Subject: Humanoid robot for reception and guard duty

Hello,

We run reception and guard desks for office buildings and banks. We want a wheeled humanoid robot that greets visitors, shakes hands, points the way, leads people to a lift and patrols at night. We would rent out and service about 100 a year ourselves. It should look like one of our guards: blue shirt, belt and black beret.

It works indoors and finds its own way round a floor it has learnt. It must keep moving where the floor dips 8 mm or rises 2 mm under a wheel, and must stop before stairs. It should reach at least 0.6 m/s. To suit our doors and vans it may be 700 mm wide with its arms down, 650 mm deep and 55 kg. A height between 1.4 and 1.8 m feels right to visitors.

Each arm should reach at least 550 mm from shoulder to fingertip, and each hand should carry 0.3 kg. We need 8.5 hours from a charge with a fifth of the time on the move, at 24 V.

We supply the touchscreen: 10.1 inch, 260 x 178 x 28 mm, 0.8 kg, 12 V, four M4 holes on a 75 mm square. Its centre should be 1.05 to 1.3 m up. Our docks have two charging contacts, 86 and 108 mm above the floor, and an infrared beacon at 62 mm.

People will lean on it, so 50 N on the screen must not knock it over. It needs a latching emergency stop that one failed contact or relay cannot defeat. Afterwards one person must be able to roll it away. Our technicians must change the battery and the wheel drives on site without stripping the body.

We aim to pay about €9,000 each, with tooling spread over the first 300.

Regards,
Head of Equipment

The designer's answer:

**What the brief asks of the structure**

I plan for 48 kg, or 471 N. Three cases size the robot: 50 N on the screen at 1.18 m, a level arm with 0.3 kg in the hand, and a drive wheel over an 8 mm dip. At 100 a year, tooling has to stay small.

**Standing steady while keeping grip**

1. *Four castors carry the robot, and two sprung wheels drive it.* Rigid drive wheels beside four castors would hang free over an 8 mm dip. Here each wheel trails on an arm that drops 10 mm and rises just under 3 mm. The spring gives 174 N at 41 mm from the pivot and the wheel sits at 103 mm, so the spring puts 174 × 41/103 = 69 N on the floor. Gearmotor and wheel add 34 N, which makes 103 N a wheel.

2. *180 mm wheels on 60 W gearmotors.* At 75 rpm they give π × 0.18 × 75/60 = 0.71 m/s. Rolling drag of 5% of the weight asks 1.1 N m a wheel, against 6.5 rated. Braking at a friction of 0.5 also pulls on each arm 55 mm below its pivot, which eases the wheel's load to 103 × 103/(103 + 0.5 × 55) = 81 N. The two wheels then brake with 81 N. With 0.1 s of reaction, a stop from 0.71 m/s would take 0.71²/(2 × 81/48) + 0.07 = 0.22 m. The front floor sensors look at least 220 mm ahead of the castors, which would leave nothing to spare. The controller therefore holds forward speed to 0.6 m/s, which cuts the stop to 0.6²/(2 × 81/48) + 0.06 = 0.17 m.

3. *Castors as far out as the skirt allows:* 350 mm apart in front, 210 behind, 383 from front to back. The springs cost steadiness, because they take load off the castors (see the check).

**A frame inside a figure**

4. *A steel spine carries the upper body, and the skins are covers.* A load-bearing skirt would need thick walls just where hatch and sensors cut it. The spine is 40 x 40 x 3 mm tube. At its loom hole, 50 N on the screen gives 50 × 0.82 m over 3.0 cm³, or 14 MPa. Between the drive bays the 5 mm base plate narrows to 50 mm, so an 80 mm high keel stiffens it.

5. *Skins without injection moulds.* The skirt is one rotomoulded PA6 piece with a 4 mm wall. Chest and back are vacuum-formed ABS. Arms, hands, head and trim take 43 different printed shapes. Moulds for all of them, spread over 300 robots, would work against the €9,000, so arms, hands and head frame are sintered PA12 and most of the visible trim is resin.

**Arms that hold their own weight**

I estimate 1.5 kg for shoulder and upper arm, 0.6 kg for the forearm and 0.25 kg for the hand. A servo holds a third of its stall torque continuously.

6. *Lengths.* 221 mm to the elbow, 235 to the wrist and 188 to the middle fingertip make 644 mm.

7. *Torque, axis by axis.*
 - Elbow: 9.81 × (0.6 × 0.09 + 0.55 × 0.315) = 2.2 N m, against 5.3 from a 16 N m servo.
 - Shoulder swing: 9.81 × (1.5 × 0.05 + 0.6 × 0.31 + 0.55 × 0.54) = 5.5 N m. The same servo coupled directly would fall short at 5.3, so 25:45 gears raise it to 9.1.
 - Shoulder lift: it stops at 60°, where a straight arm needs 5.5 × sin 60° = 4.8 N m, and one with the forearm turned outward about 5.0, against 5.3. A level lift would exceed the rating.
 - Upper arm twist: never more than the bent forearm's 2.2 N m, against 2.7.
 - Wrist: a 0.3 kg load 50 mm off axis asks 0.15 N m, against 0.39.
 - Neck tilt: at most 1.1 kg × 9.81 × 0.08 m = 0.9 N m, against 1.6. Pan lifts nothing and has 2.8.
 - Eyes: with their carrier they weigh under 0.1 kg, close to the axes, so micro servos suffice.

8. *Steel where torque enters nylon.* At stall, four screws on an 8 mm radius carry 16/(4 × 0.008) = 500 N each. A 3 mm steel horn plate let into the cheek spreads this. At the shoulder, two 6805 bearings 29 mm apart carry the arm's overhang, at most about 270 N on either.

**Fingers pulled from the forearm**

9. *Five servos in the forearm pull lines.* Side by side in the palm, five 20 mm servos need 100 mm; the palm is 78 mm wide. Each servo holds 0.33 N m/7 mm = 48 N of pull. At a 5.2 mm lever and 70% efficiency that is 0.17 N m a knuckle. The elastic cords that open the fingers take up to 0.03 of it, which leaves about 1.7 N at a fingertip 84 mm away. Four fingers share the 3 N payload.

**Power, stopping and leads**

10. *Battery: 20 Ah.* 15 Ah would give 24 V × 15 Ah × 0.9/38 W = 8.5 h when new, and fall short with age. With a fifth lost, 20 Ah still gives 24 × 20 × 0.8 × 0.9/38 = 9.1 h. Its 28 cells stand in four rows of seven, 151 x 86 x 70 mm. The case of 160 x 96 x 76 mm leaves 10 mm beside them for walls and protection board, and passes through the 174 mm wide hatch.

11. *Stop:* two contacts each drop one of two relays in series that feed wheels and bus servos. The controller reads contacts and relays. The third contact makes relays short the shoulder and elbow servos, so that the arms sink slowly. The wheel brakes shut, and a held switch on the back opens them for rolling.

12. *Leads:* the main loom runs up inside the spine. Each arm's cable passes through the hollow shoulder shaft and parts at plugs in the shoulder fork and upper arm.

**How each family is made**

- Base plate, keel, deck, brackets and torso frame: S235, laser-cut, bent where needed, powder-coated. Bends have an inside radius of one thickness.
- Spine: sawn tube. It is welded into 41 mm holes, which take the tube's tolerance.
- Hollow shafts, bearing housings, wheel and idler hubs: turned 6061. Drive gears and pinions: hobbed C45.
- Chest and back: parted at the widest line, so that each draws off its tool.
- Arm shells: split lengthwise. Slotted screw holes take up uneven shrinkage.
- Palms and finger links: sintered, then drilled for 3 mm pins.
- Bought: gearmotors, servos, castors, bearings, laser scanner, sensors, battery and converter.

**Order of assembly**

1. Weld spine, keel and castor bridges to the base plate, and lug, flange and board plate to the spine. Fit castors, deck, drivers and chassis board.
2. Lower the skirt over the spine, screw it from below and lay on the belt.
3. Bring both drives and the scanner in from below.
4. Bolt up the torso frame.
5. Fit each shoulder ball and its gears, then slide the finished arm on from below.
6. Fit neck, board tray and body board, then chest, screen and back.
7. Build up the head. Put in the battery and close the hatch.

**Service with the skirt on**

Each drive comes out downward with its wheel, once its leads are unplugged and four screws are out. The battery lifts out through the rear hatch.

**Check against the brief**

What must change below is not yet in the model that follows. The cures for the push and the lifting, the test at the stairs, the costing and the two hazards at the end hold up its release.

- Height 1.4 to 1.8 m: met, 1,604 mm.
- Width 700, depth 650 mm: met, 620 and 572 as drawn; the larger skirt must stay within both.
- Mass 55 kg: met, 48 kg planned, which leaves 7 for ballast and larger skirt; weigh the first one.
- Speed 0.6 m/s: met, 0.6 as held for the stairs; the motors could give 0.71. Reversing must be held to 0.2, so that a stop does not rear the robot; the model does not set that limit yet.
- Dip 8 mm, ridge 2 mm: met under the drive wheels, 10 and 2.9 mm of travel; to be tested under a castor.
- Stairs: to be tested. From 0.6 m/s it stops in about 170 mm and sees 220, which leaves 50.
- Reach 550 mm: met, 644.
- 0.3 kg a hand: not yet shown. The other arm axes have enough with the estimated weights, but the lift has only 5.0 against 5.3 N m, so the first arm must be weighed. If the lift then proves to need more than 5.3, it must stop below 60° or get a stronger servo.
- 8.5 hours at 24 V: to be tested. The sum gives 24 × 20 × 0.9/38 = 11.4 hours with a new battery, and 9.1 with one that has lost a fifth. That is 7% to spare on an estimated 38 W, so the draw must be measured before batteries are ordered. Constant patrol at 48 W gives 9.0 hours new and 7.2 aged.
- Screen: met, centre at 1,177 mm, on its own four holes.
- Dock: met, strips at 86 and 108 mm, receiver at 62.
- 50 N on the screen: not met by estimate, still to be tested, and the weakest point. Once the castors have swung inward, two of them lift at about (471 × 0.16 − 206 × 0.17)/1.18 = 34 N, so it rocks; sideways at the shoulder, an estimated 24 N does the same. I estimate that it may then overturn at about 50 N. The castors must move outward under a larger skirt, with low ballast if need be, until it withstands that push and a lean from the side however they point. How far has to be worked out; the floor sensors must move with them, and ballast lengthens the stop, at 55 kg to 0.6²/(2 × 81/55) + 0.06 = 0.18 m.
- Emergency stop and rolling away: provided for in the circuit; to be tested fault by fault.
- Service on site: met for the battery, not yet for the drives, as the robot must be raised or laid down to take one out. At 48 kg it is too heavy for one person to lift and could fall on the technician, who needs a stand that lifts and holds it by the base plate, to be designed and load-tested.
- Uniform: met, with chest and back in blue, belt and beret in black.
- Greeting, shaking hands, pointing, leading, patrolling and finding its way: to be tested with the software. What a visitor's pull does to fingers and wrist has to be worked out first.
- €9,000: not costed. Parts, labour and a 300th of the tooling must be priced and added up before release. Rotomoulding, vacuum forming, printing and laser-cut sheet serve it.
- 100 a year: these processes suit it.

Two hazards also stay open. The arms have no holding brakes and sink without power: their speed and force have to be measured with the load in hand, and the shoulders need brakes if a visitor could be hurt. The scanner sees only the 170° ahead, so reversing relies on ultrasonic and floor sensors: the gaps between these have to be mapped, and closed with further sensors, before it reverses among people.

design.py (build123d, millimetres) builds the pieces and their assembly, and ends with product, the parts list, where each made piece names the folder of its shop programs. Its other words: bodies: what moves as one, the first standing still; joins: how the copies of a body hold; joints: a tree, each at 0 in the pose drawn; stops: copies that meet at the end of a range; loops: pins that close a linkage; couples: gears, screws, belts and cables; rolls: how it runs on the floor; springs: their two ends; cables: drawn only; order: each copy with the way it comes from, and how far; show: about six seconds of the product at work; along: threaded on before the wire is fixed; yearly: how many are made in a year; spec: the ratings, loads, sizes and flows of such a product; drives: what moves each axis; tools: tool points with their payload. Part 1 of 5:

FILE: design.py
import math
from bisect import bisect
from collections import defaultdict, namedtuple
from functools import cache
from itertools import accumulate

from build123d import *
from build123d import make_face as face_from_edges


ADD, CUT, KEEP = Mode.ADD, Mode.SUBTRACT, Mode.INTERSECT
SIDES = (-1, 1)
FAR = 2000


def about(size, middle=0):
    return middle - size / 2, middle + size / 2


def polar(r, angle):
    return r * math.cos(math.radians(angle)), r * math.sin(math.radians(angle))


def bolt_circle(d):
    return [polar(d / 2, 45 + 90 * k) for k in range(4)]


def corners(across, along, middle=(0, 0)):
    return [(middle[0] + i * across / 2, middle[1] + j * along / 2) for i in SIDES for j in SIDES]


def both_sides(points):
    return [*points, *[(-x, *rest) for x, *rest in reversed(points) if x]]


def facing(origin, way, x=None):
    """The place at origin whose +Z points that way."""
    return Plane(Vector(origin), x_dir=x, z_dir=Vector(way)).location


# The robot faces -y. Sculpted bodies are rows of (z, half width, front y, back y, y of the widest line, fullness in front, fullness behind, x shift).

SKIRT_ROWS = ((35, 278, -290, 292, -146, 2.7, 2.1), (60, 294, -296, 299, -150, 2.7, 2.05), (90, 298, -294, 299, -152, 2.7, 1.95), (125, 286, -281, 286, -148, 2.6, 1.9),
              (165, 253, -255, 246, -134, 2.5, 1.95), (205, 213, -215, 201, -110, 2.4, 1.95), (250, 176, -170, 160, -78, 2.3, 2.1), (310, 145, -125, 122, -44, 2.3, 2.2),
              (390, 128, -99, 102, -20, 2.4, 2.4), (500, 123, -90, 96, -6, 2.4, 2.5), (660, 129, -91, 97, 2, 2.4, 2.6), (800, 136, -94, 99, 6, 2.4, 2.7),
              (975, 143, -98, 101, 8, 2.4, 2.8))
SKIRT_BOTTOM, SKIRT_TOP, SKIRT_WALL, SKIRT_EDGE = SKIRT_ROWS[0][0], 962, 4, 8  # it ends inside the belt, which hides 9 more or less of its height
SKIRT_PANEL = 272  # y of the flat that faces the dock
FLOOR_OPENING = both_sides([(178, -267, 100), (259, -214, 55), (246, 20, 300), (200, 146, 200), (148, 217, 120), (86, 256, 60)])
WAIST_OPENING = 136
SCANNER_SLOT = both_sides([(0, 134, 1500), (190, 126, 260), (279, 93, 5.5), (279, 81, 5.5), (190, 87, 400)])
SCANNER_SLOT_BACK, LINER_T, LINER_GLUE = -160, 2, 0.1
SONAR_SPOTS = both_sides([(12, 163), (238, 164), (249, 164)])  # x, z
SONAR_D, PRESENCE_D, GLUE_PLAY = 16, 12, 0.06
PRESENCE_SPOTS, PIN_HOLE_RISE, PIN_HOLE = ((-40, 485), (40, 485)), 17, 3
STRIP_HEIGHTS, STRIP_SCREWS, STRIP = (86, 108), 64, (80, 12, 4)
REAR_SONAR_SPOTS, DOCK_EYE_AT, OPTICAL_D, SOCKET_AT, SOCKET_D = ((-12, 128), (12, 128)), (0, 62), 12, (40, 62), 12
SWITCH_SPOTS, SWITCH_HOLE = {"Main switch": (-40, 800), "Reset switch": (40, 800), "Brake release switch": (0, 850)}, 20.2  # on the column's back
SKIRT_SCREWS = both_sides([(100, -274), (264, -125), (217, 116), (40, 261)])
FRONT_CLIFF_SPOTS, REAR_CLIFF_SPOTS = (((75, -232, 125), 8), ((180, -226, 121), 40)), both_sides([(150, 75)])  # point and degrees outward; x, z
CLIFF_DIP, CLIFF_SEAT_D, HOOD_D, HOOD_RIM, HOOD_REACH = 28, 17, 24, 30, 7
INSERT_D, INSERT_L = 5, 4  # heat-set, M4
HATCH, HATCH_Z, HATCH_LAP, HATCH_T, HATCH_GAP = (174, 180), 256, 14, 2.5, 0.5  # battery, board, drivers and converter come out here

BELT_BOTTOM, BELT_TOP, BELT_T = 943, 981, 2
BELT_PLAY, BELT_LEDGE, BELT_TONGUE, BELT_TAPE, BELT_TAPE_Z = 2, 12, 60, (9, 3), 949  # it hangs on the frame, and steadies the skirt through foam tape
KEEPER_X, KEEPER_W = 60, 9
BUCKLE_Z, BUCKLE, BUCKLE_DISC, BUCKLE_DISH = 964, (82, 42), 46, 29
MIDDLE = 8  # y of the spine, the shoulder axes, the neck and the seam between chest and back
TORSO_ROWS = tuple((z, half, front, back, MIDDLE, n, n) for z, half, front, back, n in (
    (965, 144, -98, 101, 2.4), (1030, 141, -100, 102, 2.5), (1085, 139, -102, 103, 2.6), (1150, 144, -102, 106, 2.6), (1200, 152, -97, 107, 2.6),
    (1245, 158, -86, 103, 2.6), (1272, 158, -73, 93, 2.6), (1288, 146, -62, 83, 2.5), (1304, 110, -51, 71, 2.3), (1320, 68, -41, 59, 2.1), (1330, 46, -34, 51, 2)))
TORSO_BOTTOM, TORSO_TOP, TORSO_WALL, TORSO_SEAM = 981.5, 1320, 2.5, 0.4
SHOULDER_Z, ARMHOLE, ARMHOLE_X = 1226, 90, 163
BACK_FLAT = 98
TABLET, TABLET_PANEL, TABLET_DEPTH, TABLET_Y, TABLET_Z, TABLET_TILT = (260, 178), (217, 136), 28, -121, 1177, 6
VESA = 75  # VESA 75, M4
TABLET_PLACE = Pos(0, TABLET_Y, TABLET_Z) * Rot(90 - TABLET_TILT, 0, 0) * Pos(0, 0, -TABLET_DEPTH)
TABLET_LEAD = 20
BUTTON_HEIGHTS, BUTTON_D, BUTTON_PEG = (1024, 1069, 1286), 15, 4
CAMERA_Z, CAMERA_D = 1047, 16
MIC_XS, MIC_Z, MIC_D = (-51, -17, 17, 51), 1265, 6
STOP_Z, STOP_HOLE, STOP_NOTCH, STOP_NOTCH_AT = 1180, 22.3, 3.2, 11.4  # IEC 60947-5-1 panel hole with its key notch
LIP_SCREWS, POST_SCREWS, BACK_POST = both_sides([(38, 1004)]), both_sides([(38, STOP_Z)]), 65  # x, z of the back's screws; the posts take the blow on the stop button
BACK_SCREWS = LIP_SCREWS + POST_SCREWS
SPEAKER_SPOTS, SPEAKER_D, GRILLE = ((-23, 1036), (23, 1036)), 40, [(0, 0), *(polar(11, 60 * k) for k in range(6))]
NECK_D = 86
COLLAR_ROWS = ((1296, 68, -50, 72, MIDDLE, 2, 2), (1320, 61, -42, 64, MIDDLE, 2, 2), (1356, 50, -40, 56, MIDDLE, 2, 2))
COLLAR_FRONT, COLLAR_RAKE = 1320, 25
LAPEL = ((19, -46, 1320), (50, -16, 1336), (61, -26, 1314), (54, -74, 1279))
STUD_AT, STUD = (46, -43, 1310), (15, 21)
EPAULETTE = ((64, -18), (76, -29), (163, -31), (163, 31), (76, 29), (64, 18))
EPAULETTE_TOP, EPAULETTE_SLOPE, EPAULETTE_T = 1339, 23, 28

# Head, about the neck's axis at the robot's own heights
HEAD_ROWS = ((1378, 40, -48, 50, 0, 1.7, 2.2), (1386, 47, -67, 54, 0, 1.7, 2.2), (1394, 53, -75, 58, 0, 1.75, 2.2), (1406, 60, -78, 64, 0, 1.9, 2.2), (1425, 67, -79, 73, 0, 2.15, 2.2),
             (1450, 72, -80, 84, 0, 2.35, 2.2), (1475, 74, -79, 91, 0, 2.45, 2.2), (1500, 75, -79, 94, 0, 2.45, 2.2), (1525, 74, -80, 92, 0, 2.4, 2.2), (1558, 67, -73, 82, 0, 2.3, 2.2))
HEAD_WALL, FACE_SEAM, JAW_Z, JAW_RAKE = 2.5, -24, 1400, 15
NOSE_ROWS = ((1440, 0, 12), (1449, 0, 11), (1453, 5, 9), (1458, 15, 9), (1463, 19, 8.5), (1470, 17, 8.5), (1482, 10, 8), (1494, 4, 7.5), (1506, 1, 9), (1520, 0, 10))  # z, rise, half width
FEATURES = (  # x, z, half width, reach down, reach up, rise
    (12, 1458, 5, 4.5, 7, 8),  # wing of the nose
    (0, 1436, 28, 16, 16, 3),  # round of the mouth
    (6, 1436, 11, 3, 5, 3.2),  # upper lip
    (0, 1443, 3, 4, 6, -1.2),  # groove under the nose
    (0, 1432, 20, 1.6, 1.6, -2.8),  # line of the mouth
    (25, 1432, 5, 5, 5, -1.5),  # corner of the mouth
    (0, 1427, 15, 5, 3.5, 4.5),  # lower lip
    (0, 1416, 17, 5, 5, -1.4),  # crease of the chin
    (0, 1401, 19, 10, 10, 3),  # chin
    (27, 1495, 16, 13, 14, -9.5),  # eye socket
    (32, 1515, 18, 5, 10, 2),  # brow
    (42, 1460, 18, 22, 17, 4.5))  # cheek
NOSTRIL_AT, NOSTRIL_D = (8, -87, 1452), 7
EYE_X, EYE_Y, EYE_Z, EYE_D, EYE_SLIT, EYELID, IRIS_D, IRIS_SEAT = 32, -56, 1492, 30, (27, 11), 2.2, 12, -12.5
EAR_AT, EAR, EAR_SPLAY, EAR_RAKE = (71, -3, 1458), (28, 58), 22, 8
HEAD_SCREWS = both_sides([(52, 1452), (62, 1484)])  # x, z
BERET_PLACE = Pos(0, 0, 1520) * Rot(-20, -3, 0)
BERET_ROWS = ((0, 87, -85, 102, 2, 2.3, 2.2, -11), (12, 89, -89, 105, 2, 2.3, 2.2, -12), (26, 84, -89, 103, 2, 2.2, 2.2, -11), (40, 74, -85, 93, 0, 2.1, 2.1, -8),
              (53, 57, -77, 73, -5, 2, 2, -4), (62, 37, -64, 43, -12, 2, 2, -2), (67, 14, -40, 2, -19, 2, 2, -1))
BERET_WALL, BERET_BRIM = 2, 26
BADGE_AT, BADGE, BADGE_LEAN, BADGE_RIM = (0, -79, 1585), (34, 42), 24, (3, 0.6)
BERET_SCREWS = ((-34, 78), (34, 78))

# Bus servos, 12 V: the output stands on +Z at the origin and the case runs toward -y
Servo = namedtuple("Servo", "width length height nose screw holes sockets")
LARGE = Servo(30, 65, 48, 15, 3, corners(22, 23, (0, -31.5)), (-5, -25))
TWIST = Servo(28.5, 46.5, 34, 11.5, 2.5, ((7, -17), (-28, -17)), (0, -20))  # its holes, at y and z, are in its side
MEDIUM = Servo(25, 45, 35, 12.5, 2.5, corners(18, 12, (0, -23)), (0, -20))
SMALL = Servo(20, 34, 23, 9.5, 2, ((7, 6.5), (-7, -21.5)), ())
HORN_D, HORN_TOP, HORN_CIRCLE, SPLINE_D, SPLINE_TOP = 24, 5, 16, 5.6, 4.5
BEARINGS = {"688": (8, 16, 5), "6802": (15, 24, 5), "6803": (17, 26, 5), "6805": (25, 37, 7), "6810": (50, 65, 7)}
PRINT_PLAY, PRINT_SCATTER, SEAT_PLAY = 0.3, 0.003, 0.15
SPLINE_BITE = 0.1  # a servo's spline is drawn at the root of its teeth, which stand 0.2 higher and cut their own grooves in the nylon hub
PILOT = {2.2: 1.7, 2.9: 2.3, 4.2: 3.2}  # holes for thread-forming screws

# Arms. Shoulder and elbow are the same ball joint: its axis is X, the ball's limb runs down Z and the fork's up
SHOULDER_X, UPPER_ARM, FOREARM, ARM_WALL = 226, 221, 235, 2.5
BALL_D, BALL_FLAT, CHEEK_D, CHEEK_GAP, TUBE_D = 88, 31, 93, 32, 88
HINGE_FACE = 33  # horn and idler hub bear on the cheeks here
HINGE_SERVO = facing((HINGE_FACE - HORN_TOP, 0, 0), (1, 0, 0), (0, 1, 0))
IDLER_FLANGE, IDLER_REACH, IDLER_BOSS = 4.5, 7, 30
HORN_PLATE, HORN_PLATE_T = both_sides([(24, -12, 6), (24, 12, 6), (9, 12, 2), (9, 29, 3)]), 3  # steel, let into the cheek, which it drives by its three arms
BALL_SCREWS, SPIGOT_D, SPIGOT_H = LARGE.holes[1::2], 6, 1.5  # each half shell is screwed to the servo; spigots round two shell screws locate the halves
BallWay = namedtuple("BallWay", "xs radius angles hole")  # of the loom: a slot outside a radius, between two angles from +Z toward -y, and a hole in the bulkhead
SHOULDER_WAY, ELBOW_WAY = BallWay((-1, 9), 34, (42, 84), (4, -25)), BallWay((-32, -26.5), IDLER_BOSS / 2, (-88, 70), (-11, 25))
CHEEK_CAP_D, CHEEK_FLOOR, BARB, BARB_H = 30, 6, 0.5, 1.8
SCOOP_D, SHOULDER_SCOOP, ELBOW_SCOOP, SCOOP_ROOF, TWIST_RING = 82, 20, 32, 2, 64
SLEEVE_END, SLEEVE_D, SLEEVE_NECK, SLEEVE_GROOVES = 67, 87, 77, (-42, -27, -12, 12, 27, 42)
SLEEVE_HOLE_ZS, SLEEVE_HOLE_TURN, FORK_FLAT, FORK_FLAT_Z = (-53, -44), 19.5, 41.5, 22
SLEEVE_SCREWS = both_sides([(31, -59), (18, 27)])  # x, z
TWIST_SEATS, SPIGOT_END, SPIGOT_BORE, SPIGOT_CIRCLE = (67, 85), 92, 43, 41  # below the shoulder's centre
TWIST_HUB_D, TWIST_HUB_T, TWIST_LEAD, TWIST_LEAD_D, TWIST_POST = 53, 4, 17, 7, 22  # the post leaves the loom room to swing over the servo
TWIST_SERVO, TWIST_SCREW_SEAT = Pos(0, 0, UPPER_ARM - SPIGOT_END - TWIST_HUB_T - TWIST_POST - HORN_TOP) * Rot(0, 0, 90), TWIST.width / 2 + 5
ARM_COVER_BOTTOM, ARM_COVER_SCREWS, ARM_GROOVES = 61, both_sides([(36, 141.5), (39.5, 70)]), (40, 55)
CAP_STATIONS = (  # down from the shoulder's centre, width, inner and outer side, corner radius
    (-32, 50, 23, 37, 6), (-29, 69, 17, 42, 10), (-23, 86, 11, 46, 11), (-12, 96, 6, 49, 11), (8, 104, 3, 52, 11), (84, 104, 4, 54, 11),
    (106, 92, 7, 54, 11), (121, 76, 11, 54, 11), (128, 62, 17, 52, 11), (132, 44, 25, 47, 9))
CAP_WALL, CAP_BOSS_D, CAP_BOSS_Z, CAP_BOSS_TOP, CAP_RIBS, CAP_SCREWS, CAP_LUG = 2, 56, 51, 68, 24, ((38, 24), (38, 41)), 60
FOREARM_NECK, CUFF_START, CUFF_FLATS, CUFF_END, CUFF_CHAMFER = 76, 65, (82, 60), 228, 5
FOREARM_SCREWS = both_sides([(18, 27), (29, -58), (24, -166), (21, -219)])  # x, z
FINGER_SERVOS = ((-21, -11, -79), (0, -11, -79), (21, -11, -79), (-10.5, -4, -117), (10.5, -4, -117))  # faces, in rows of three and two
BED_T, BED_SCREWS, GUIDE_Z, BED_RIBS, BED_BACK = 3, ((0, 12, -64), (0, 19, -149)), -156, ((9, 12), (9.5, 13.5)), 31
GUIDE_HOLES, WRIST_LANES = ((-14, -15), (-10, -14), (14, -15), (-15, -9), (15, -9)), (198, 270, 342, 126, 54)  # clear of the wrist servo's plug
PULLEY_D, PULLEY_RIM, PULLEY_GROOVE = 14, 18, 4
WRIST_MODULE, WRIST_TEETH, WRIST_PINION_TEETH, WRIST_GEAR_Z, WRIST_SEATS, WRIST_BORE = 1, 21, 17, (-202, -190), (-212, -231), 8
WRIST_CENTRES = WRIST_MODULE * (WRIST_TEETH + WRIST_PINION_TEETH) / 2
WRIST_SERVO = facing((0, WRIST_CENTRES, GUIDE_Z - 3 - SMALL.height), (0, 0, -1), (-1, 0, 0))
# The arm's cable is in three lengths, each built into its own group. They plug together in the shoulder fork, which holds 100 of slack, and behind the upper arm's cover
ARM_CABLE, LOOM_PLUG, ELBOW_PLUG = 4.8, (10, 11, 24), Pos(-26, 0, 70) * Rot(-110, 0, 0)
SHOULDER_PLUGS = {-1: Pos(0, 12, 67) * Rot(-12, 0, 0), 1: Pos(0, -1, 66) * Rot(42, 0, 0)}
SPLICE_D, SPLICE_L, ARM_SPLICE, FOREARM_SPLICE = 12, 14, (-24, -24, 98), (*ELBOW_WAY.hole, -57)  # where the servos' leads leave it
WRIST_PLUG, WRIST_FLATS, WRIST_SCREW_SEAT, WRIST_SCREW_Z = 18, 15, 13, -9

# Left hand, about the end of the forearm: its back looks to +x, the thumb to the front
PALM_ROWS = ((-96, 10, -38, 38, 0, 3.6, 3.6, 2), (-84, 13, -39, 39, 0, 3.2, 3.2, 2), (-60, 16, -39, 39, 0, 2.8, 2.8, 1), (-36, 18, -34, 34, 0, 2.4, 2.4, 0),
             (-16, 16.5, -25, 25, 0, 2.2, 2.2, 0), (-7, 15.5, -21, 21, 0, 2, 2, 0), (-1, 18, -23, 23, 0, 2, 2, 0))
THENAR_ROWS = ((-67, 22, -36, -19, -28, 2.6, 2.6, -17), (-56, 25, -40, -12, -27, 2.5, 2.4, -17), (-43, 22, -38, -4, -23, 2.3, 2.2, -14), (-29, 16, -33, 0, -17, 2.1, 2, -10), (-13, 8, -20, -2, -11, 2, 2, -6))
KNUCKLE_X, KNUCKLE_Z, FINGER_PITCH, THUMB_ROOT, THUMB_SPREAD = 2, -104, 19, (-38, -28, -62), 56
LONG_LINK, SHORT_LINK, TIP_LINK = 31, 24, 22
FINGER_T, FINGER_W, FINGER_TONGUE, FINGER_PIN, TENDON_ARM, TENDON_HOLE = 16, 17, 7, 3, 5.2, 1.8
TENDON_D, CLOSING_ARM, FORK_FLOOR = 0.8, 7.6, 8.6  # the line lifts off a bending joint: its mean lever over the range
TENDON_LINER, LINER_LEAD_IN, BELL_RADIUS = 2, (6, 12), 3  # the line bends over a radius at each mouth
CORD_D, CORD_HOLE, KNOT_D, KNOT_Z = 2, 2.6, 4.5, -13  # braided shock cord, knotted in the palm and in each link: a return spring of 3 to 6 N for each joint, at 15% to 50% of stretch
PIN_TIGHT, PIN_FREE, KNUCKLE_ROD = 2.9, 3.1, 75  # drilled after printing
FINGERS = {"thumb": (LONG_LINK,), "index": (LONG_LINK, SHORT_LINK), "middle": (LONG_LINK, LONG_LINK), "ring": (LONG_LINK, SHORT_LINK), "little": (SHORT_LINK, SHORT_LINK)}
PALM_ROOM_Z = (-74, -20)
HAND_COVER, HAND_COVER_X = both_sides([(15, -19, 4), (24, -46, 20), (26, -70, 20), (24, -86, 6)]), 12  # y, z: liners and cords are threaded and changed under it
HAND_WINDOW, HAND_SCREWS, HAND_SCREW_SEAT = both_sides([(10, -32, 4), (19, -48, 10), (21, PALM_ROOM_Z[0], 2)]), both_sides([(0, -80), (10.5, -24)]), HAND_COVER_X + 1.5

PLATE_T, SHEET_T, TRAY_T = 5, 3, 1.5
AXLE_Y, TRACK, WHEEL_D, WHEEL_W, WHEEL_ROOM = -12, 380, 180, 36, (166, 93)
BASE_BOTTOM = SKIRT_BOTTOM - PLATE_T
# Each drive stands on a plate that is screwed under the base plate, and comes out downward with its wheel while the skirt stays on; so does the scanner
DRIVE_BAY = [(x, AXLE_Y + y, r) for x, y, r in ((179, -WHEEL_ROOM[1], 3), (179, -120, 10), (103, -120, 8), (103, -43, 5), (50, -43, 5), (25, -25, 3), (25, 25, 3), (50, 54, 5),
                                                (WHEEL_ROOM[0], 54, 5), (WHEEL_ROOM[0], WHEEL_ROOM[1], 6))]
DRIVE_PLATE = [(x, AXLE_Y + y, 5) for x, y in ((56, -63), (88, -63), (88, -138), (169, -138), (169, 74), (56, 74))]
DRIVE_SCREWS = [(x, AXLE_Y + y) for x, y in ((67, -53), (120, -129), (156, 64), (67, 64))]
BASE_OUTLINE = both_sides([(176, -284, 140), (273, -221, 70), (271, AXLE_Y - WHEEL_ROOM[1], 6), *DRIVE_BAY, (240, AXLE_Y + WHEEL_ROOM[1], 6), (206, 154, 250), (154, 225, 200), (90, 269, 60)])
CASTORS = {"front": (175, -203, 22), "rear": (105, 180, -42)}  # a pair of each, as far out as the skirt allows: x, y, turn of the bridge
CASTOR_H, CASTOR_BOLTS, CASTOR_ROOM, CASTOR_D, CASTOR_TRAIL = 70, 48, 102, 50, 23
MOTOR_FACE, MOTOR_SQUARE, MOTOR_BOLTS, MOTOR_PILOT, MOTOR_SHAFT, MOTOR_SHOULDER = 162, 80, 66, 34, 15, 5  # 80 mm gearhead flange
HUB_D, HUB_L, HUB_FLANGE, HUB_FLANGE_T, HUB_CIRCLE, WHEEL_WEB = 30, 32, 64, 8, 48, 8
PIVOT_Y, PIVOT_Z, PIVOT_D, PIVOT_L, PIVOT_THREAD, PIVOT_EAR = AXLE_Y - 103, 55, 10, 50, (8, 13), 15  # ISO 7379 shoulder screw; a like one guides the spring
BUSH_D, BUSH_L, BUSH_FLANGE = 12, 7, (18, 1)
SWING_W, SWING_FLOOR, SWING_FLOOR_END = 44.5, 40, AXLE_Y - 44
SWING_X, SWING_TAIL, SWING_EDGES = MOTOR_FACE + SHEET_T - SWING_W / 2, AXLE_Y + MOTOR_SQUARE / 2 + 1, (BASE_BOTTOM + 14, (WHEEL_D + MOTOR_SQUARE) / 2 + 1)
SPRING_Y, SPRING_D, SPRING_WIRE, SPRING_COILS, SPRING_FREE, SPRING_WASHER = PIVOT_Y + 41, 20, 2.5, 9, 59, (10.5, 30, 2.5)
SPRING_FITTED = BASE_BOTTOM + PIVOT_L - SPRING_WASHER[2] - SWING_FLOOR
BATTERY, BATTERY_Y, TRAY_LIP, STRAP = (160, 96, 76), 112, 14, (25, 1.5)  # it stands on the deck, and lifts out through the hatch
DECK_Z, DECK_OUTLINE = 135, both_sides([(21, MIDDLE + 21, 1), (21, -125, 4), (WHEEL_ROOM[0], -125, 20), (WHEEL_ROOM[0], 85, 30), (100, 168, 20)])
DECK_POSTS, DECK_LEAD, GROMMET_HOLE = both_sides([(72, -108), (146, 72)]), (62, 44), 20
DRIVER, CONVERTER, RANGER, VOICE = (60, 84, 28), (74, 74, 32), (70, 36, 14), (46, 56, 22)
EAR_T, TAPPED_EAR_T = 3, 8  # drivers and converter have tapped ears; a long key reaches their screws from under the robot
SCANNER_Y, SCANNER_Z, SCANNER_D, SCANNER_H, SCANNER_SCREWS, SCANNER_FEET = -205, 74, 76, 41, corners(44, 44), ((-57, 0), (57, 0))
SCANNER_BAY = 94, SCANNER_D + 6
SPINE, SPINE_WALL, SPINE_END, SPINE_TOP, SPINE_LEAD_Z = 40, 3, 976, 978, 355
SPINE_PLAY, SPINE_HOLE_CORNER = 1, 4  # the plates take EN 10219 tube at its largest and sharpest, and are welded lying against two of its faces
KEEL = ((MIDDLE - SPINE / 2, 0, 0), (MIDDLE - SPINE / 2, 80, 0), (-30, 80, 10), (-140, 15, 10), (-140, 0, 0))  # y, height: it stiffens the base plate between the drives
FLANGE_D, FLANGE_TAPS, FLANGE_HOLES, BEAM_HOLES, ACCESS_D = 128, corners(96, 28), corners(50, 72), corners(76, 68), 9  # a long key reaches the tablet bracket's lower screws through the beam
DECK_LUG, DECK_LUG_HOLES = (76, 100), corners(60, 80)
FRAME_X, FRAME_TOE, FRAME_W, FRAME_TOP, BEAM_SCREWS = 118, 16, 90, 1276, [(MIDDLE + y, 1259) for y in about(72)]
BRACKET_W, BRACKET_LAP = 92, 26
TRAY_FACE, TRAY_LIP_TOP, TRAY_STEP = BACK_FLAT - TORSO_WALL - BACK_POST, 1014, (62, 1222)  # the body board looks at the back cover; the step clears the neck's drive
CHASSIS_BOARD, CHASSIS_BOARD_Z, BODY_BOARD, BODY_BOARD_Z, BOARD_POST, BOARD_T = (170, 110), 280, (150, 100), 1066, 7, 1.6
BOARD_HOLES = {CHASSIS_BOARD: [(x, y) for x in (-80, 0, 80) for y in about(100)], BODY_BOARD: both_sides([(0, -45), (70, -45), (70, 0), (70, 45), (0, 45)])}
CHASSIS_PLUGS = {"battery": (-66, -42), "converter": (-60, 40), "left drive": (-60, 18.5), "right drive": (-48, 18.5), "dock": (11, -48), "socket": (24, -49),
                 "left brake": (37, -49), "right brake": (48, -49), "release": (52, -31), "reset": (31, 39), "switch": (11, 47), "body": (30, 49), "presence": (50, 49), "beacon": (64, 49),
                 "scanner": (66, -49), "sonar": (66, -40), "left signal": (80, -30), "right signal": (80, -10.5), "rear cliff": (79, 11), "front cliff": (80, 33)}
BODY_PLUGS = {"power": (0, -32), "chassis": (-62, 28), "neck": (0, 34), "eyes": (64, 30), "stop": (-16, 39), "tablet": (-50, 43),
              **{f"{name} {branch}": (x, y) for name, x in (("left", -60), ("right", 60)) for branch, y in (("swing", -35), ("lift", -21), ("arm", 4))}}
PLUG_TOP, MAIN_FUSE_AT = 9, (-42, -42)
DECK_TOP = DECK_Z + SHEET_T
DRIVER_PLACES, CONVERTER_PLACE = {side: Pos(side * 109, AXLE_Y, DECK_TOP) for side in SIDES}, Pos(0, -85, DECK_TOP) * Rot(0, 0, 90)
DECK_MODULES = (*(("Wheel driver", at, DRIVER) for at in DRIVER_PLACES.values()), ("Servo converter", CONVERTER_PLACE, CONVERTER))
RANGER_PLACE, VOICE_PLACE = facing((0, SCANNER_SLOT_BACK + LINER_T, 110), (0, 1, 0), (-1, 0, 0)), Pos(84, MIDDLE, SPINE_TOP + SHEET_T)
CHASSIS_PLACE = facing((0, MIDDLE + SPINE / 2 + SHEET_T + BOARD_POST, CHASSIS_BOARD_Z), (0, 1, 0), (-1, 0, 0))
BODY_PLACE = facing((0, TRAY_FACE + BOARD_POST, BODY_BOARD_Z), (0, 1, 0), (-1, 0, 0))

# Turning drive of the shoulders and the neck: +Z leads out of the frame's wall, the servo lies toward -y. All of it
GEAR_MODULE, GEAR_TEETH, PINION_TEETH, GEAR_W, GEAR_HUB, GEAR_BACKLASH = 1.5, 45, 25, 10, 4, 0.14
GEAR_CENTRES = GEAR_MODULE * (GEAR_TEETH + PINION_TEETH) / 2
HOUSING_L, HOUSING_D, HOUSING_PILOT, HOUSING_FLANGE, HOUSING_FLANGE_T, HOUSING_CIRCLE = 33, 46, 44, 68, 5, 56
SHAFT_END, SHAFT_FACE, SHAFT_FLANGE, SHAFT_FLANGE_T, SHAFT_CIRCLE, SHAFT_PILOT, SHAFT_BORE, SHOULDER_RING = -21, SHOULDER_X - SLEEVE_END - FRAME_X, 62, 4, 48, 30, 13, 28.5
KEY, KEY_H, KEY_L, KEY_SINK, KEYWAY_CORNER, CLIP_GROOVE, CLIP_T, GEAR_HUB_D = 8, 7, 12, 4, 2, 23.9, 1.2, 40  # DIN 6885 B key, DIN 471 clip
GEAR_FACE = -SHEET_T - GEAR_HUB - GEAR_W
PINION_HUB, PINION_W, PINION_FLOOR, SERVO_POST, PINION_STUD = 3, 12, 6, 20, 8  # the pinion runs in a bearing on a stud of the wall, which takes the tooth load off the servo
SERVO_POSTS = corners(60, 35, (0, -22.5))
DRIVE_SERVO = Pos(0, -GEAR_CENTRES, -2 * SHEET_T - SERVO_POST)
SWING_PLACES = {side: facing((side * FRAME_X, MIDDLE, SHOULDER_Z), (side, 0, 0), (0, side, 0)) for side in SIDES}
PAN_PLACE = Pos(0, MIDDLE, FRAME_TOP) * Rot(0, 0, 90)

# Neck and eyes, at the robot's own heights about the neck's axis. The mechanism
TILT_Z, TILT_SERVO_X, NECK_TOP = 1415, 20, 1396
NECK_WALL, NECK_FOOT, NECK_GRIP, NECK_STRETCH = 3, FRAME_TOP + SHAFT_FACE + 2, 18, 0.8  # the sleeve is a silicone tube, held at its foot only: it gives way to a finger under chin or nape
TILT_SERVO = facing((TILT_SERVO_X, 0, TILT_Z), (1, 0, 0), (0, 1, 0))
TILT_FACES = (TILT_SERVO_X - MEDIUM.height - 1 - BEARINGS["688"][2] - IDLER_REACH, TILT_SERVO_X + HORN_TOP)
HEAD_DECK_Z, HEAD_LUG = 1440, 10
HEAD_WING = ((28, 1432, 0), (57, 1432, 3), (67, 1479, 0), (67, 1489, 3), (57, 1489, 3), (47.5, 1462, 0), (47.5, 1444, 3), (28, 1444, 0))  # x, z: it takes both screws of its side
MICRO, MICRO_NOSE, MICRO_EARS, MICRO_BELOW, MICRO_COLLAR, MICRO_TOP, MICRO_SPLINE = (22.8, 12.2, 22.7), 6.1, (-19.2, 8.6), 15.9, 10.8, 13.8, 4.4
EYE_LEVER, EYE_TAIL, EYE_ROD, LINK_T, CARRIER_T, CRANK_Z, LINK_PLAY, EYE_BOSS, EYE_PIN = 16, 32, 36, 3, 4, (11.3, 14.3), 0.3, 6.5, 2
EYE_PAN_SERVO = Pos(0, 18, CARRIER_T / 2 - 4) * Rot(0, 0, -90)  # about the point between the eyes
EYE_TILT_SERVO = facing((31, EYE_TAIL - EYE_LEVER, -EYE_ROD), (-1, 0, 0), (0, -1, 0))

# Bent pieces: the plane of the profile, its middle line, the width and the thickness
Fold = namedtuple("Fold", "plane line width t")


def channel(half, top, foot):
    return [(-half, foot), (-half, top), (half, top), (half, foot)]


def behind_tablet(rise):
    spot = (TABLET_PLACE * Pos(0, rise, -TORSO_WALL - SHEET_T / 2)).position
    return spot.Y, spot.Z


FRAME_FLOOR, UNDER_BEAM = SPINE_TOP + 1.5 * SHEET_T, FRAME_TOP - 1.5 * SHEET_T
BRIDGE_TOP, FOOT_LINE, SWING_LINE = CASTOR_H + SHEET_T, BASE_BOTTOM - SHEET_T / 2, channel((SWING_W - SHEET_T) / 2, SWING_FLOOR - SHEET_T / 2, SWING_EDGES[1])
FOLDS = {
    **{f"{name} swing arm": Fold(Plane.XZ.offset((PIVOT_EAR - PIVOT_Y - SWING_TAIL) / 2), [(x + side * SWING_X, z) for x, z in SWING_LINE], SWING_TAIL - PIVOT_Y + PIVOT_EAR, SHEET_T)
       for side, name in zip(SIDES, ("Right", "Left"))},
    "Pivot bracket": Fold(Plane.XZ, channel(PIVOT_L / 2, BASE_BOTTOM + SHEET_T / 2, PIVOT_Z + PIVOT_EAR), 2 * PIVOT_EAR, SHEET_T),
    "Castor bridge": Fold(Plane.XZ, channel(CASTOR_ROOM / 2 + 5.5, BRIDGE_TOP - SHEET_T / 2, SKIRT_BOTTOM), 70, SHEET_T),
    "Scanner bracket": Fold(Plane.XZ, [(-66, FOOT_LINE), *channel(42, SCANNER_Z - SHEET_T / 2, FOOT_LINE), (66, FOOT_LINE)], 60, SHEET_T),
    "Battery tray": Fold(Plane.YZ, channel(BATTERY[1] / 2 + 1.5 * TRAY_T, TRAY_T / 2, TRAY_LIP), BATTERY[0] - 10, TRAY_T),
    "Torso side": Fold(Plane.XZ.offset(-MIDDLE), [(FRAME_TOE, SPINE_TOP + SHEET_T / 2), *channel(FRAME_X - SHEET_T / 2, SPINE_TOP + SHEET_T / 2, FRAME_TOP - 6)[2:]], FRAME_W, SHEET_T),
    "Shoulder beam": Fold(Plane.XZ.offset(-MIDDLE), channel(FRAME_X - 1.5 * SHEET_T, FRAME_TOP - SHEET_T / 2, FRAME_TOP - 25), FRAME_W, SHEET_T),
    "Tablet bracket": Fold(Plane.YZ, [(MIDDLE - BRACKET_LAP, FRAME_FLOOR), (-72, FRAME_FLOOR), behind_tablet(-52), behind_tablet(52), (-52, UNDER_BEAM), (MIDDLE - BRACKET_LAP, UNDER_BEAM)], BRACKET_W, SHEET_T),
    "Board tray": Fold(Plane.YZ, [*((BACK_FLAT - TORSO_WALL - SHEET_T / 2, z) for z in (TRAY_LIP_TOP, FRAME_FLOOR)), *((TRAY_FACE - SHEET_T / 2, z) for z in (FRAME_FLOOR, TRAY_STEP[1])),
                                  TRAY_STEP, (TRAY_STEP[0], UNDER_BEAM), (MIDDLE + BRACKET_LAP, UNDER_BEAM)], BODY_BOARD[0] + 4, SHEET_T)}


def taps(d, depth, spots, way=(0, 0, -1), at=Location()):
    """Tapped holes: (size, where each begins, where it ends)."""
    return [(d, (at * Pos(spot)).position, (at * Pos(Vector(spot) + Vector(way) * depth)).position) for spot in spots]


def level(spots, z, middle=(0, 0)):
    return [(x + middle[0], y + middle[1], z) for x, y in spots]


def case_screws(size):
    return [(0, y) for y in about(size[1] + 12)]


TAPS = {
    "Base plate": taps(5, PLATE_T, level(SCANNER_FEET, SKIRT_BOTTOM, (0, SCANNER_Y))) + taps(5, PLATE_T, level(both_sides(DRIVE_SCREWS), SKIRT_BOTTOM)),
    "Horn plate": taps(4, HORN_PLATE_T, [(0, 0, HORN_PLATE_T)]),
    "Pinion stud": taps(6, PINION_STUD, [(0, 0, PINION_STUD)]),
    "Spine flange": taps(5, PLATE_T, level(FLANGE_TAPS, PLATE_T)),
    "Charging strip": taps(4, STRIP[2], [(x, 0, 0) for x in about(STRIP_SCREWS)], (0, 0, 1)),
    "Wheel hub": taps(5, HUB_FLANGE_T, level(bolt_circle(HUB_CIRCLE), 0), (0, 0, 1)),
    "Idler hub": taps(3, IDLER_FLANGE, level(bolt_circle(HORN_CIRCLE), 0), (0, 0, 1))}
NUTS = {  # the 3 mm sheet has a self-clinching nut behind each screw hole
    "Castor bridge": taps(6, SHEET_T, level(corners(CASTOR_BOLTS, CASTOR_BOLTS), BRIDGE_TOP - SHEET_T), (0, 0, 1)),
    "Deck": taps(6, SHEET_T, level(DECK_LUG_HOLES, DECK_TOP, (0, MIDDLE))),
    "Torso side": taps(4, SHEET_T, level(FLANGE_HOLES[2:], SPINE_TOP + SHEET_T, (0, MIDDLE))) + taps(4, SHEET_T, level(bolt_circle(HOUSING_CIRCLE), 0), at=SWING_PLACES[1])
    + taps(4, SHEET_T, level(case_screws(VOICE), 0), at=VOICE_PLACE),
    "Shoulder beam": taps(4, SHEET_T, level(bolt_circle(HOUSING_CIRCLE), 0), at=PAN_PLACE)
    + [hole for side in SIDES for hole in taps(4, SHEET_T, [(side * (FRAME_X - SHEET_T), y, z) for y, z in BEAM_SCREWS], (-side, 0, 0))],
    "Tablet bracket": taps(4, SHEET_T, level(BEAM_HOLES[::2], FRAME_TOP - SHEET_T, (0, MIDDLE))),
    "Board tray": taps(4, SHEET_T, level(BEAM_HOLES[1::2], FRAME_TOP - SHEET_T, (0, MIDDLE))) + taps(4, SHEET_T, [(x, BACK_FLAT - TORSO_WALL, z) for x, z in LIP_SCREWS], (0, -1, 0))}
REAMED = {f"{name} swing arm": taps(BUSH_D, SHEET_T, [(side * x, PIVOT_Y, PIVOT_Z) for x in about(SWING_W - SHEET_T, SWING_X - SHEET_T / 2)], (side, 0, 0)) for side, name in zip(SIDES, ("Right", "Left"))}
CLINCH, STANDOFF_D = {4: (5.4, 7.9, 2), 6: (8.7, 11, 4)}, 4.2  # nuts: hole, diameter, height; hole of an M3 standoff
CLINCH_HOLES = {piece: [(CLINCH[d][0], a, b) for d, a, b in nuts] for piece, nuts in NUTS.items()}
for piece, size, at in (("Board plate", CHASSIS_BOARD, Pos(0, 0, SHEET_T + BOARD_POST)), ("Board tray", BODY_BOARD, BODY_PLACE)):
    CLINCH_HOLES[piece] = CLINCH_HOLES.get(piece, []) + taps(STANDOFF_D, SHEET_T, level(BOARD_HOLES[size], -BOARD_POST), at=at)

# Turned pieces: (diameter, z) along the outside, then along the bore, both with z rising
SHAFT_D, HOUSING_BORE, SHAFT_BEARING_W = BEARINGS["6805"]
STUD_D, PINION_BORE, STUD_BEARING_W = BEARINGS["6802"]
PINION_L = PINION_HUB + PINION_W
TURNED = {
    "Wheel hub": ([(HUB_FLANGE - 1, 0), (HUB_FLANGE, 0.5), (HUB_FLANGE, HUB_FLANGE_T), (HUB_D - 0.05, HUB_FLANGE_T), (HUB_D - 0.05, HUB_L - 1), (HUB_D - 2, HUB_L)],
                  [(MOTOR_SHAFT + 1, 0), (MOTOR_SHAFT, 0.5), (MOTOR_SHAFT, HUB_L)]),
    "Bearing housing": ([(HOUSING_PILOT - 1.2, -SHEET_T), (HOUSING_PILOT - 0.2, 0.5 - SHEET_T), (HOUSING_PILOT - 0.2, 0), (HOUSING_FLANGE, 0), (HOUSING_FLANGE, HOUSING_FLANGE_T),
                         (HOUSING_D, HOUSING_FLANGE_T), (HOUSING_D, HOUSING_L - 0.5), (HOUSING_D - 1, HOUSING_L)],
                        [(HOUSING_BORE + 1, -SHEET_T), (HOUSING_BORE, 0.5 - SHEET_T), (HOUSING_BORE, SHAFT_BEARING_W - SHEET_T), (HOUSING_BORE - 3, SHAFT_BEARING_W - SHEET_T),
                         (HOUSING_BORE - 3, HOUSING_L - SHAFT_BEARING_W), (HOUSING_BORE, HOUSING_L - SHAFT_BEARING_W), (HOUSING_BORE, HOUSING_L - 0.5), (HOUSING_BORE + 1, HOUSING_L)]),
    "Hollow shaft": ([(SHAFT_D - 1.6, SHAFT_END), (SHAFT_D, SHAFT_END + 0.8), (SHAFT_D, HOUSING_L), (SHOULDER_RING, HOUSING_L), (SHOULDER_RING, SHAFT_FACE - SHAFT_FLANGE_T),
                      (SHAFT_FLANGE, SHAFT_FACE - SHAFT_FLANGE_T), (SHAFT_FLANGE, SHAFT_FACE), (SHAFT_PILOT, SHAFT_FACE), (SHAFT_PILOT, SHAFT_FACE + 1), (SHAFT_PILOT - 1, SHAFT_FACE + 1.5)],
                     [(SHAFT_BORE + 2, SHAFT_END), (SHAFT_BORE, SHAFT_END + 1), (SHAFT_BORE, SHAFT_FACE - 0.5), (SHAFT_BORE + 4, SHAFT_FACE + 1.5)]),
    "Drive gear": ([(GEAR_MODULE * (GEAR_TEETH + 2), 0), (GEAR_MODULE * (GEAR_TEETH + 2), GEAR_W), (GEAR_HUB_D, GEAR_W), (GEAR_HUB_D, GEAR_W + GEAR_HUB - 2)],
                   [(SHAFT_D + 1, 0), (SHAFT_D, 0.5), (SHAFT_D, GEAR_W + GEAR_HUB - 2.5), (SHAFT_D + 1, GEAR_W + GEAR_HUB - 2)]),
    "Bearing spacer": ([(SHOULDER_RING, 0), (SHOULDER_RING, 2)], [(SHAFT_D + 0.2, 0), (SHAFT_D + 0.2, 2)]),
    "Drive pinion": ([(HORN_D, 0), (HORN_D, PINION_HUB), (GEAR_MODULE * (PINION_TEETH + 2), PINION_HUB), (GEAR_MODULE * (PINION_TEETH + 2), PINION_L)],
                     [(10, 0), (10, PINION_FLOOR), (PINION_BORE - 2, PINION_FLOOR), (PINION_BORE - 2, PINION_L - STUD_BEARING_W), (PINION_BORE, PINION_L - STUD_BEARING_W),
                      (PINION_BORE, PINION_L - 0.5), (PINION_BORE + 1, PINION_L)]),
    "Pinion stud": ([(STUD_D - 1, 0), (STUD_D, 0.5), (STUD_D, STUD_BEARING_W), (STUD_D + 2.5, STUD_BEARING_W), (STUD_D + 2.5, PINION_STUD)], []),
    "Twist post": ([(HORN_D - 1, 0), (HORN_D, 0.5), (HORN_D, TWIST_POST - 0.5), (HORN_D - 1, TWIST_POST)], []),
    "Idler hub": ([(HORN_D - 1, 0), (HORN_D, 0.5), (HORN_D, IDLER_FLANGE), (10.4, IDLER_FLANGE), (10.4, IDLER_REACH), (BEARINGS["688"][0], IDLER_REACH),
                   (BEARINGS["688"][0], IDLER_REACH + BEARINGS["688"][2] - 0.5), (BEARINGS["688"][0] - 1, IDLER_REACH + BEARINGS["688"][2])], [])}
DRILLED = {  # (diameter, bolt circle, from z, to z)
    "Bearing housing": (4.5, HOUSING_CIRCLE, 0, HOUSING_FLANGE_T), "Hollow shaft": (4.5, SHAFT_CIRCLE, SHAFT_FACE, SHAFT_FACE - SHAFT_FLANGE_T), "Drive pinion": (3.4, HORN_CIRCLE, 0, PINION_FLOOR),
    "Twist post": (3.4, HORN_CIRCLE, 0, TWIST_POST)}
KEYWAYS = {"Wheel hub": (5, MOTOR_SHAFT / 2 + 2.3, HUB_L), "Drive gear": (KEY, SHAFT_D / 2 + KEY_H - KEY_SINK + 0.3, GEAR_W + GEAR_HUB - 2)}  # width, reach along +x, length

# Bought parts
SCREW_HEADS = {"ISO4762": {2: 3.8, 2.5: 4.5, 3: 5.5, 4: 7, 5: 8.5, 6: 10}, "ISO7380": {3: 5.7, 4: 7.6, 5: 9.5, 6: 10.5}, "ISO10642": {3: 6.72}, "TAPPING": {2.2: 4.2, 2.9: 5.5, 4.2: 8}}
PITCHES = {2: 0.4, 2.5: 0.45, 3: 0.5, 4: 0.7, 5: 0.8, 6: 1, 8: 1.25, 12: 1, 22: 1.5}
MOTOR_GEARHEAD, MOTOR_LENGTH, MOTOR_KEY, MOTOR_REACH = 46, 135, (5, 20), 36.5
BRAKE_D, BRAKE_L = 46, 29
CASTOR_PLATE_T, CASTOR_RACE = 2, 8

# Joint angles as it stands, and the limits of each axis; 0 is the arm hanging straight
POSE = {"right": dict(swing=4, lift=4, twist=-11, elbow=33, wrist=-20, fingers=20, thumb=10), "left": dict(swing=-1, lift=3, twist=0, elbow=2, wrist=0, fingers=13, thumb=2), "pan": -22}
LIMITS = dict(swing=(-20, 120), lift=(0, 60), twist=(-60, 60), elbow=(0, 90), wrist=(-80, 80), fingers=(0, 80), pan=(-60, 60), tilt=(-20, 20), eyes=(-15, 15))
SPEEDS = dict(swing=30, lift=20, twist=40, elbow=40, wrist=90, fingers=80, pan=60, tilt=40, eyes=120)
STALL = dict(large=16, twist=8, medium=4.9, small=1, micro=0.15)  # N m; a servo holds a third of it for good
STALL_AMPS, FREE_SPEED = dict(large=3.5, twist=1.8, medium=1.7, small=0.8), dict(large=90, twist=90, medium=150, small=400)  # degrees a second
GEAR_YIELD, TENDON_YIELD, PAYLOAD = 0.95, 0.7, 0.3
THREAD_LOCK = (("ISO4762", 4, 8), ("ISO4762", 4, 10), ("ISO4762", 5, 8), ("ISO4762", 6, 10), ("ISO7380", 5, 10), ("ISO7380", 6, 12), ("ISO4762", 3, 6))  # the short screws of the steel frame and the horn plates
HANDS = {-1: "right", 1: "left"}


def rod(d, a, b, mode=ADD):
    way = Vector(b) - Vector(a)
    add(Solid.make_cylinder(d / 2, way.length, Plane(Vector(a), z_dir=way)), mode=mode)


def bore(d, a, b):
    rod(d, a, b, CUT)


def block(xs=(-FAR, FAR), ys=(-FAR, FAR), zs=(-FAR, FAR), mode=ADD):
    low, high = zip(sorted(xs), sorted(ys), sorted(zs))
    add(Solid.make_box(*(b - a for a, b in zip(low, high)), Plane(low)), mode=mode)


def turned(profile, mode=ADD, at=Location()):
    """A body of revolution about Z from its (diameter, z) outline."""
    with BuildSketch(Plane(at * Plane.XZ.location)) as half:
        Polygon(*[(d / 2, z) for d, z in profile], align=None)
    revolve(half.sketch, Axis(at.position, at.z_axis.direction), mode=mode)


def tube(inside, outside, z0, z1):
    turned([(inside, z0), (outside, z0), (outside, z1), (inside, z1)])


def outline(points):
    """A face from (x, y, corner radius) points."""
    with BuildSketch() as shape:
        Polygon(*[p[:2] for p in points], align=None)
        for x, y, r in points:
            if r:
                fillet(shape.vertices().sort_by_distance((x, y, 0))[0], r)
    face = shape.sketch.face()
    return face if face.normal_at().Z > 0 else -face


@cache
def row_at(rows, z):
    """The sizes at height z, on curves that pass through the rows and never overshoot them."""
    def slope(i, j):
        steps = [(rows[n + 1][j] - rows[n][j], rows[n + 1][0] - rows[n][0]) for n in (i - 1, i) if 0 <= n < len(rows) - 1]
        (p, g), (q, h) = steps[0], steps[-1]
        return 3 * (g + h) / ((2 * h + g) * g / p + (h + 2 * g) * h / q) if p * q > 0 else 0

    k = min(max(bisect([r[0] for r in rows], z) - 1, 0), len(rows) - 2)
    h = rows[k + 1][0] - rows[k][0]
    t = (z - rows[k][0]) / h
    return [(1 + 2 * t) * (1 - t) ** 2 * rows[k][j] + t * t * (3 - 2 * t) * rows[k + 1][j] + h * t * (1 - t) * ((1 - t) * slope(k, j) - t * slope(k + 1, j))
            for j in range(1, len(rows[0]))]


def skin(rows, z, turn):
    """The point of a sculpted body at height z, so many degrees from its front toward +x."""
    half, front, back, mid, full_front, full_back, *shift = row_at(rows, z)
    c, s = polar(1, turn)
    deep, n = (mid - front, full_front) if c > 0 else (back - mid, full_back)
    r = (abs(c) ** n + abs(s) ** n) ** (-1 / n)
    return Vector(sum(shift) + half * r * s, mid - deep * r * c, z)


def normal(rows, z, turn):
    return (skin(rows, z, turn + 0.1) - skin(rows, z, turn - 0.1)).cross(skin(rows, z + 0.1, turn) - skin(rows, z - 0.1, turn)).normalized()


def on_skin(rows, x, z, side):
    """The place on the front (-1) or back (1) of a sculpted body, +Z outward."""
    half, _, _, _, *fullness = row_at(rows, z)
    n = fullness[side > 0]
    turn = math.degrees(math.atan2(x / half, -side * (1 - abs(x / half) ** n) ** (1 / n)))
    return facing(skin(rows, z, turn), normal(rows, z, turn))


def on_front(rows, x, z):
    return on_skin(rows, x, z, -1)


def evenly(values, points, count):
    """The values at count even steps along the line through their points."""
    run = [0, *accumulate((b - a).length for a, b in zip(points, points[1:]))]
    spots = [(min(bisect(run, s := run[-1] * k / count), len(run) - 1) - 1, s) for k in range(count + 1)]
    return [values[i] + (values[i + 1] - values[i]) * (s - run[i]) / (run[i + 1] - run[i]) for i, s in spots]


def section(rows, z, wall=0, count=32):
    """The outline at height z, one wall under the skin."""
    turns, points = range(180, 541, 3), []
    for turn in evenly(turns, [skin(rows, z, t) for t in turns], count)[:-1]:
        n = normal(rows, z, turn)
        points.append(skin(rows, z, turn) - Vector(n.X, n.Y) * wall / (1 - n.Z ** 2))
    return Wire(Edge.make_spline(points, periodic=True, parameters=list(range(count + 1))))


@cache
def lofted(rows, z0, z1, wall=0, count=16, edge=0):
    """A sculpted body from z0 to z1, one wall under its skin; edge is the radius of its top."""
    heights = [z0 + (z1 - 2.2 * edge - z0) * k / 100 for k in range(101)]
    rim = [(edge - wall, -0.6 * edge), (edge - wall, -0.25 * edge), *(polar(edge - wall, 15 * k) for k in range(7))]
    return Solid.make_loft([section(rows, z, wall) for z in evenly(heights, [skin(rows, z, 75) for z in heights], count)]
                           + [section(rows, z1 - edge + up, edge - out) for out, up in rim if edge])

def involute_gear(module, teeth, backlash):
    """The face of a 20 degree spur gear with a tooth on +x."""
    pitch, pressure = module * teeth / 2, math.radians(20)
    base, root, tip = pitch * math.cos(pressure), pitch - 1.25 * module, pitch + module
    roll = lambda r: math.tan(a := math.acos(min(base / r, 1))) - a
    half = lambda r: math.degrees((math.pi * module / 2 - backlash) / (2 * pitch) + roll(pitch) - roll(r))
    start = max(base, root)
    flank = (start, (start + tip) / 2, tip)
    with BuildSketch() as gear:
        with BuildLine():
            for middle in (360 * k / teeth for k in range(teeth)):
                for side in SIDES:
                    ThreePointArc(*[polar(r, middle + side * half(r)) for r in flank])
                    if root < start:
                        Line(polar(root, middle + side * half(start)), polar(start, middle + side * half(start)))
                Line(polar(tip, middle - half(tip)), polar(tip, middle + half(tip)))
                Line(polar(root, middle + half(start)), polar(root, middle + 360 / teeth - half(start)))
        face_from_edges()
    face = gear.sketch.face()
    return face if face.normal_at().Z > 0 else -face


def hatch_outline(out=0):
    return outline([(x, z, 14 + out) for x, z in both_sides([(HATCH[0] / 2 + out, z) for z in about(HATCH[1] + 2 * out, HATCH_Z)])])


def hatch_place():
    return facing(skin(SKIRT_ROWS, HATCH_Z, 180), normal(SKIRT_ROWS, HATCH_Z, 180), (1, 0, 0))


def hatch_screws():
    return [on_skin(SKIRT_ROWS, x, z, 1) for x, z in corners(HATCH[0] - 40, HATCH[1] + HATCH_LAP, (0, HATCH_Z))]


def skirt_inserts():
    return [*(facing((x, y, SKIRT_BOTTOM), (0, 0, -1)) for x, y in SKIRT_SCREWS), *hatch_screws()]


def on_panel(x, z):
    return facing((x, SKIRT_PANEL, z), (0, 1, 0), (1, 0, 0))


def switch_place(x, z):
    """On the column's back, with the barbs above and below."""
    at = on_skin(SKIRT_ROWS, x, z, 1)
    out = at.z_axis.direction
    return facing(at.position + out * 0.15, out, out.cross(Vector(0, 0, 1)).cross(out))


def slot_outline(out):
    return Face(outline(SCANNER_SLOT).outer_wire().offset_2d(out))


def cliff_place(point, heading):
    """+Z along the beam of a cliff sensor that heads so many degrees from the front toward +x."""
    return Pos(point) * Rot(0, 0, heading) * Rot(90 + CLIFF_DIP, 0, 0)


def hood_places():
    """On the skirt's back, +Z outward and +Y upward."""
    walls = [on_skin(SKIRT_ROWS, x, z, 1) for x, z in REAR_CLIFF_SPOTS]
    return [facing(at.position, at.z_axis.direction, Vector(0, 0, 1).cross(at.z_axis.direction)) for at in walls]


IN_HOOD = Pos(0, 0, -SKIRT_WALL / 2) * Rot(CLIFF_DIP, 0, 0) * Pos(0, 0, HOOD_REACH + SKIRT_WALL / 2)


def skirt_holes():
    """(place, diameter) of the holes that are drilled in the skirt's wall."""
    return [*((on_front(SKIRT_ROWS, *spot), SONAR_D) for spot in SONAR_SPOTS),
            *((on_front(SKIRT_ROWS, *spot), PRESENCE_D) for spot in PRESENCE_SPOTS),
            *((on_front(SKIRT_ROWS, x, z + PIN_HOLE_RISE), PIN_HOLE) for x, z in PRESENCE_SPOTS),
            *((on_panel(x, z), 4.5) for x in about(STRIP_SCREWS) for z in STRIP_HEIGHTS),
            *((on_panel(*spot), SONAR_D) for spot in REAR_SONAR_SPOTS),
            (on_panel(*DOCK_EYE_AT), OPTICAL_D), (on_panel(*SOCKET_AT), SOCKET_D + 0.2),
            *((switch_place(*spot), SWITCH_HOLE) for spot in SWITCH_SPOTS.values()),
            *((at, HOOD_D) for at in hood_places()),
            *((at, INSERT_D) for at in skirt_inserts())]


def drill_through(holes, wall):
    add([at * Rot(0, 0, 45) * Solid.make_cylinder(d / 2, wall + 4, Plane.XY.offset(-wall - 2)) for at, d in holes], mode=CUT)


@cache
def skirt_body(wall=0):
    floor, panel = SKIRT_BOTTOM + wall, SKIRT_PANEL - wall
    with BuildPart() as body:
        add(lofted(SKIRT_ROWS, SKIRT_BOTTOM - 2, SKIRT_TOP, wall, 60, SKIRT_EDGE))
        extrude(Plane.YZ * outline([(-FAR, floor, 0), (panel, floor, SKIRT_EDGE - wall), (panel, FAR, 0), (-FAR, FAR, 0)]), FAR, both=True, mode=KEEP)
    return body.part


@cache
def make_skirt():
    with BuildPart() as skirt:
        add(skirt_body())
        add(skirt_body(SKIRT_WALL), mode=CUT)
        extrude(Pos(0, 0, SKIRT_BOTTOM - 1) * outline(FLOOR_OPENING), SKIRT_WALL + 2, mode=CUT)
        bore(WAIST_OPENING, (0, MIDDLE, SKIRT_TOP - SKIRT_WALL - 1), (0, MIDDLE, SKIRT_TOP + 1))
        extrude(Plane.XZ.offset(-SCANNER_SLOT_BACK) * slot_outline(LINER_T + LINER_GLUE), 200, dir=(0, -1, 0), mode=CUT)
        extrude(Plane.XZ * hatch_outline(), FAR, dir=(0, 1, 0), mode=CUT)
        drill_through(skirt_holes(), SKIRT_WALL)
    return skirt.part


@cache
def make_left_slot_liner():
    """Floor, roof and back wall of the scanner's slot, with the seats of two cliff sensors; its rim is sanded flush with the skirt."""
    seats = [cliff_place(*spot) for spot in FRONT_CLIFF_SPOTS]
    with BuildPart() as slot:
        extrude(Plane.XZ.offset(-SCANNER_SLOT_BACK) * outline(SCANNER_SLOT), 200)
        with Locations(*seats):
            bore(CLIFF_SEAT_D, (0, 0, 0), (0, 0, -40))
            rod(CLIFF_SEAT_D - 0.5, (0, 0, 0), (0, 0, 18))
    with BuildPart() as liner:
        extrude(Plane.XZ.offset(-SCANNER_SLOT_BACK - LINER_T) * slot_outline(LINER_T), 200, dir=(0, -1, 0))
        add(slot.part, mode=CUT)
        block(xs=(0, FAR), mode=KEEP)
        add(skirt_body(), mode=KEEP)
        with Locations(*seats):
            bore(OPTICAL_D + 0.1, (0, 0, 0), (0, 0, -40))
        bore(SCANNER_D + 6, (0, SCANNER_Y, SCANNER_Z), (0, SCANNER_Y, SCANNER_Z + SCANNER_H))
    return liner.part


@cache
def make_right_slot_liner():
    with BuildPart() as liner:
        add(mirror(make_left_slot_liner(), Plane.YZ, mode=Mode.PRIVATE))
    return liner.part


@cache
def make_sensor_hood():
    """Aims a rear cliff sensor at the floor; the flat on its rim is set level."""
    with BuildPart() as hood:
        spigot = HOOD_D - PRINT_PLAY
        turned([(0, -SKIRT_WALL), (spigot - 1, -SKIRT_WALL), (spigot, 0.5 - SKIRT_WALL), (spigot, 0.4), (HOOD_RIM, 0.4), (HOOD_RIM, 1.5), (HOOD_RIM - 2, 2.4), (0, 2.4)])
        block(ys=(1.5 - HOOD_RIM / 2, -FAR), mode=CUT)
        with Locations(IN_HOOD):
            rod(CLIFF_SEAT_D, (0, 0, 0), (0, 0, -HOOD_REACH - 3))
            bore(CLIFF_SEAT_D - 0.5, (0, 0, 0), (0, 0, 10))
            bore(OPTICAL_D + 0.1, (0, 0, 0), (0, 0, -40))
    return hood.part


@cache
def make_hatch():
    low, high = about(HATCH[1] + 2 * HATCH_LAP + 8, HATCH_Z)
    with BuildPart() as hatch:
        with Locations(hatch_place().inverse()):
            add(lofted(SKIRT_ROWS, low, high, -HATCH_GAP - HATCH_T, 14))
            add(Solid.extrude(Plane.XZ * hatch_outline(HATCH_LAP), (0, 400, 0)), mode=KEEP)
            add(lofted(SKIRT_ROWS, low, high, -HATCH_GAP, 14), mode=CUT)
            with Locations(*hatch_screws()):
                rod(10, (0, 0, 0.15), (0, 0, 4))
                bore(4.8, (0, 0, -1), (0, 0, 5))
    return hatch.part


def belt_line(out, z):
    """The waist's outline, so far outside the skirt, at height z."""
    return Pos(0, 0, z - BELT_TAPE_Z) * Face(section(SKIRT_ROWS, BELT_TAPE_Z, -out))
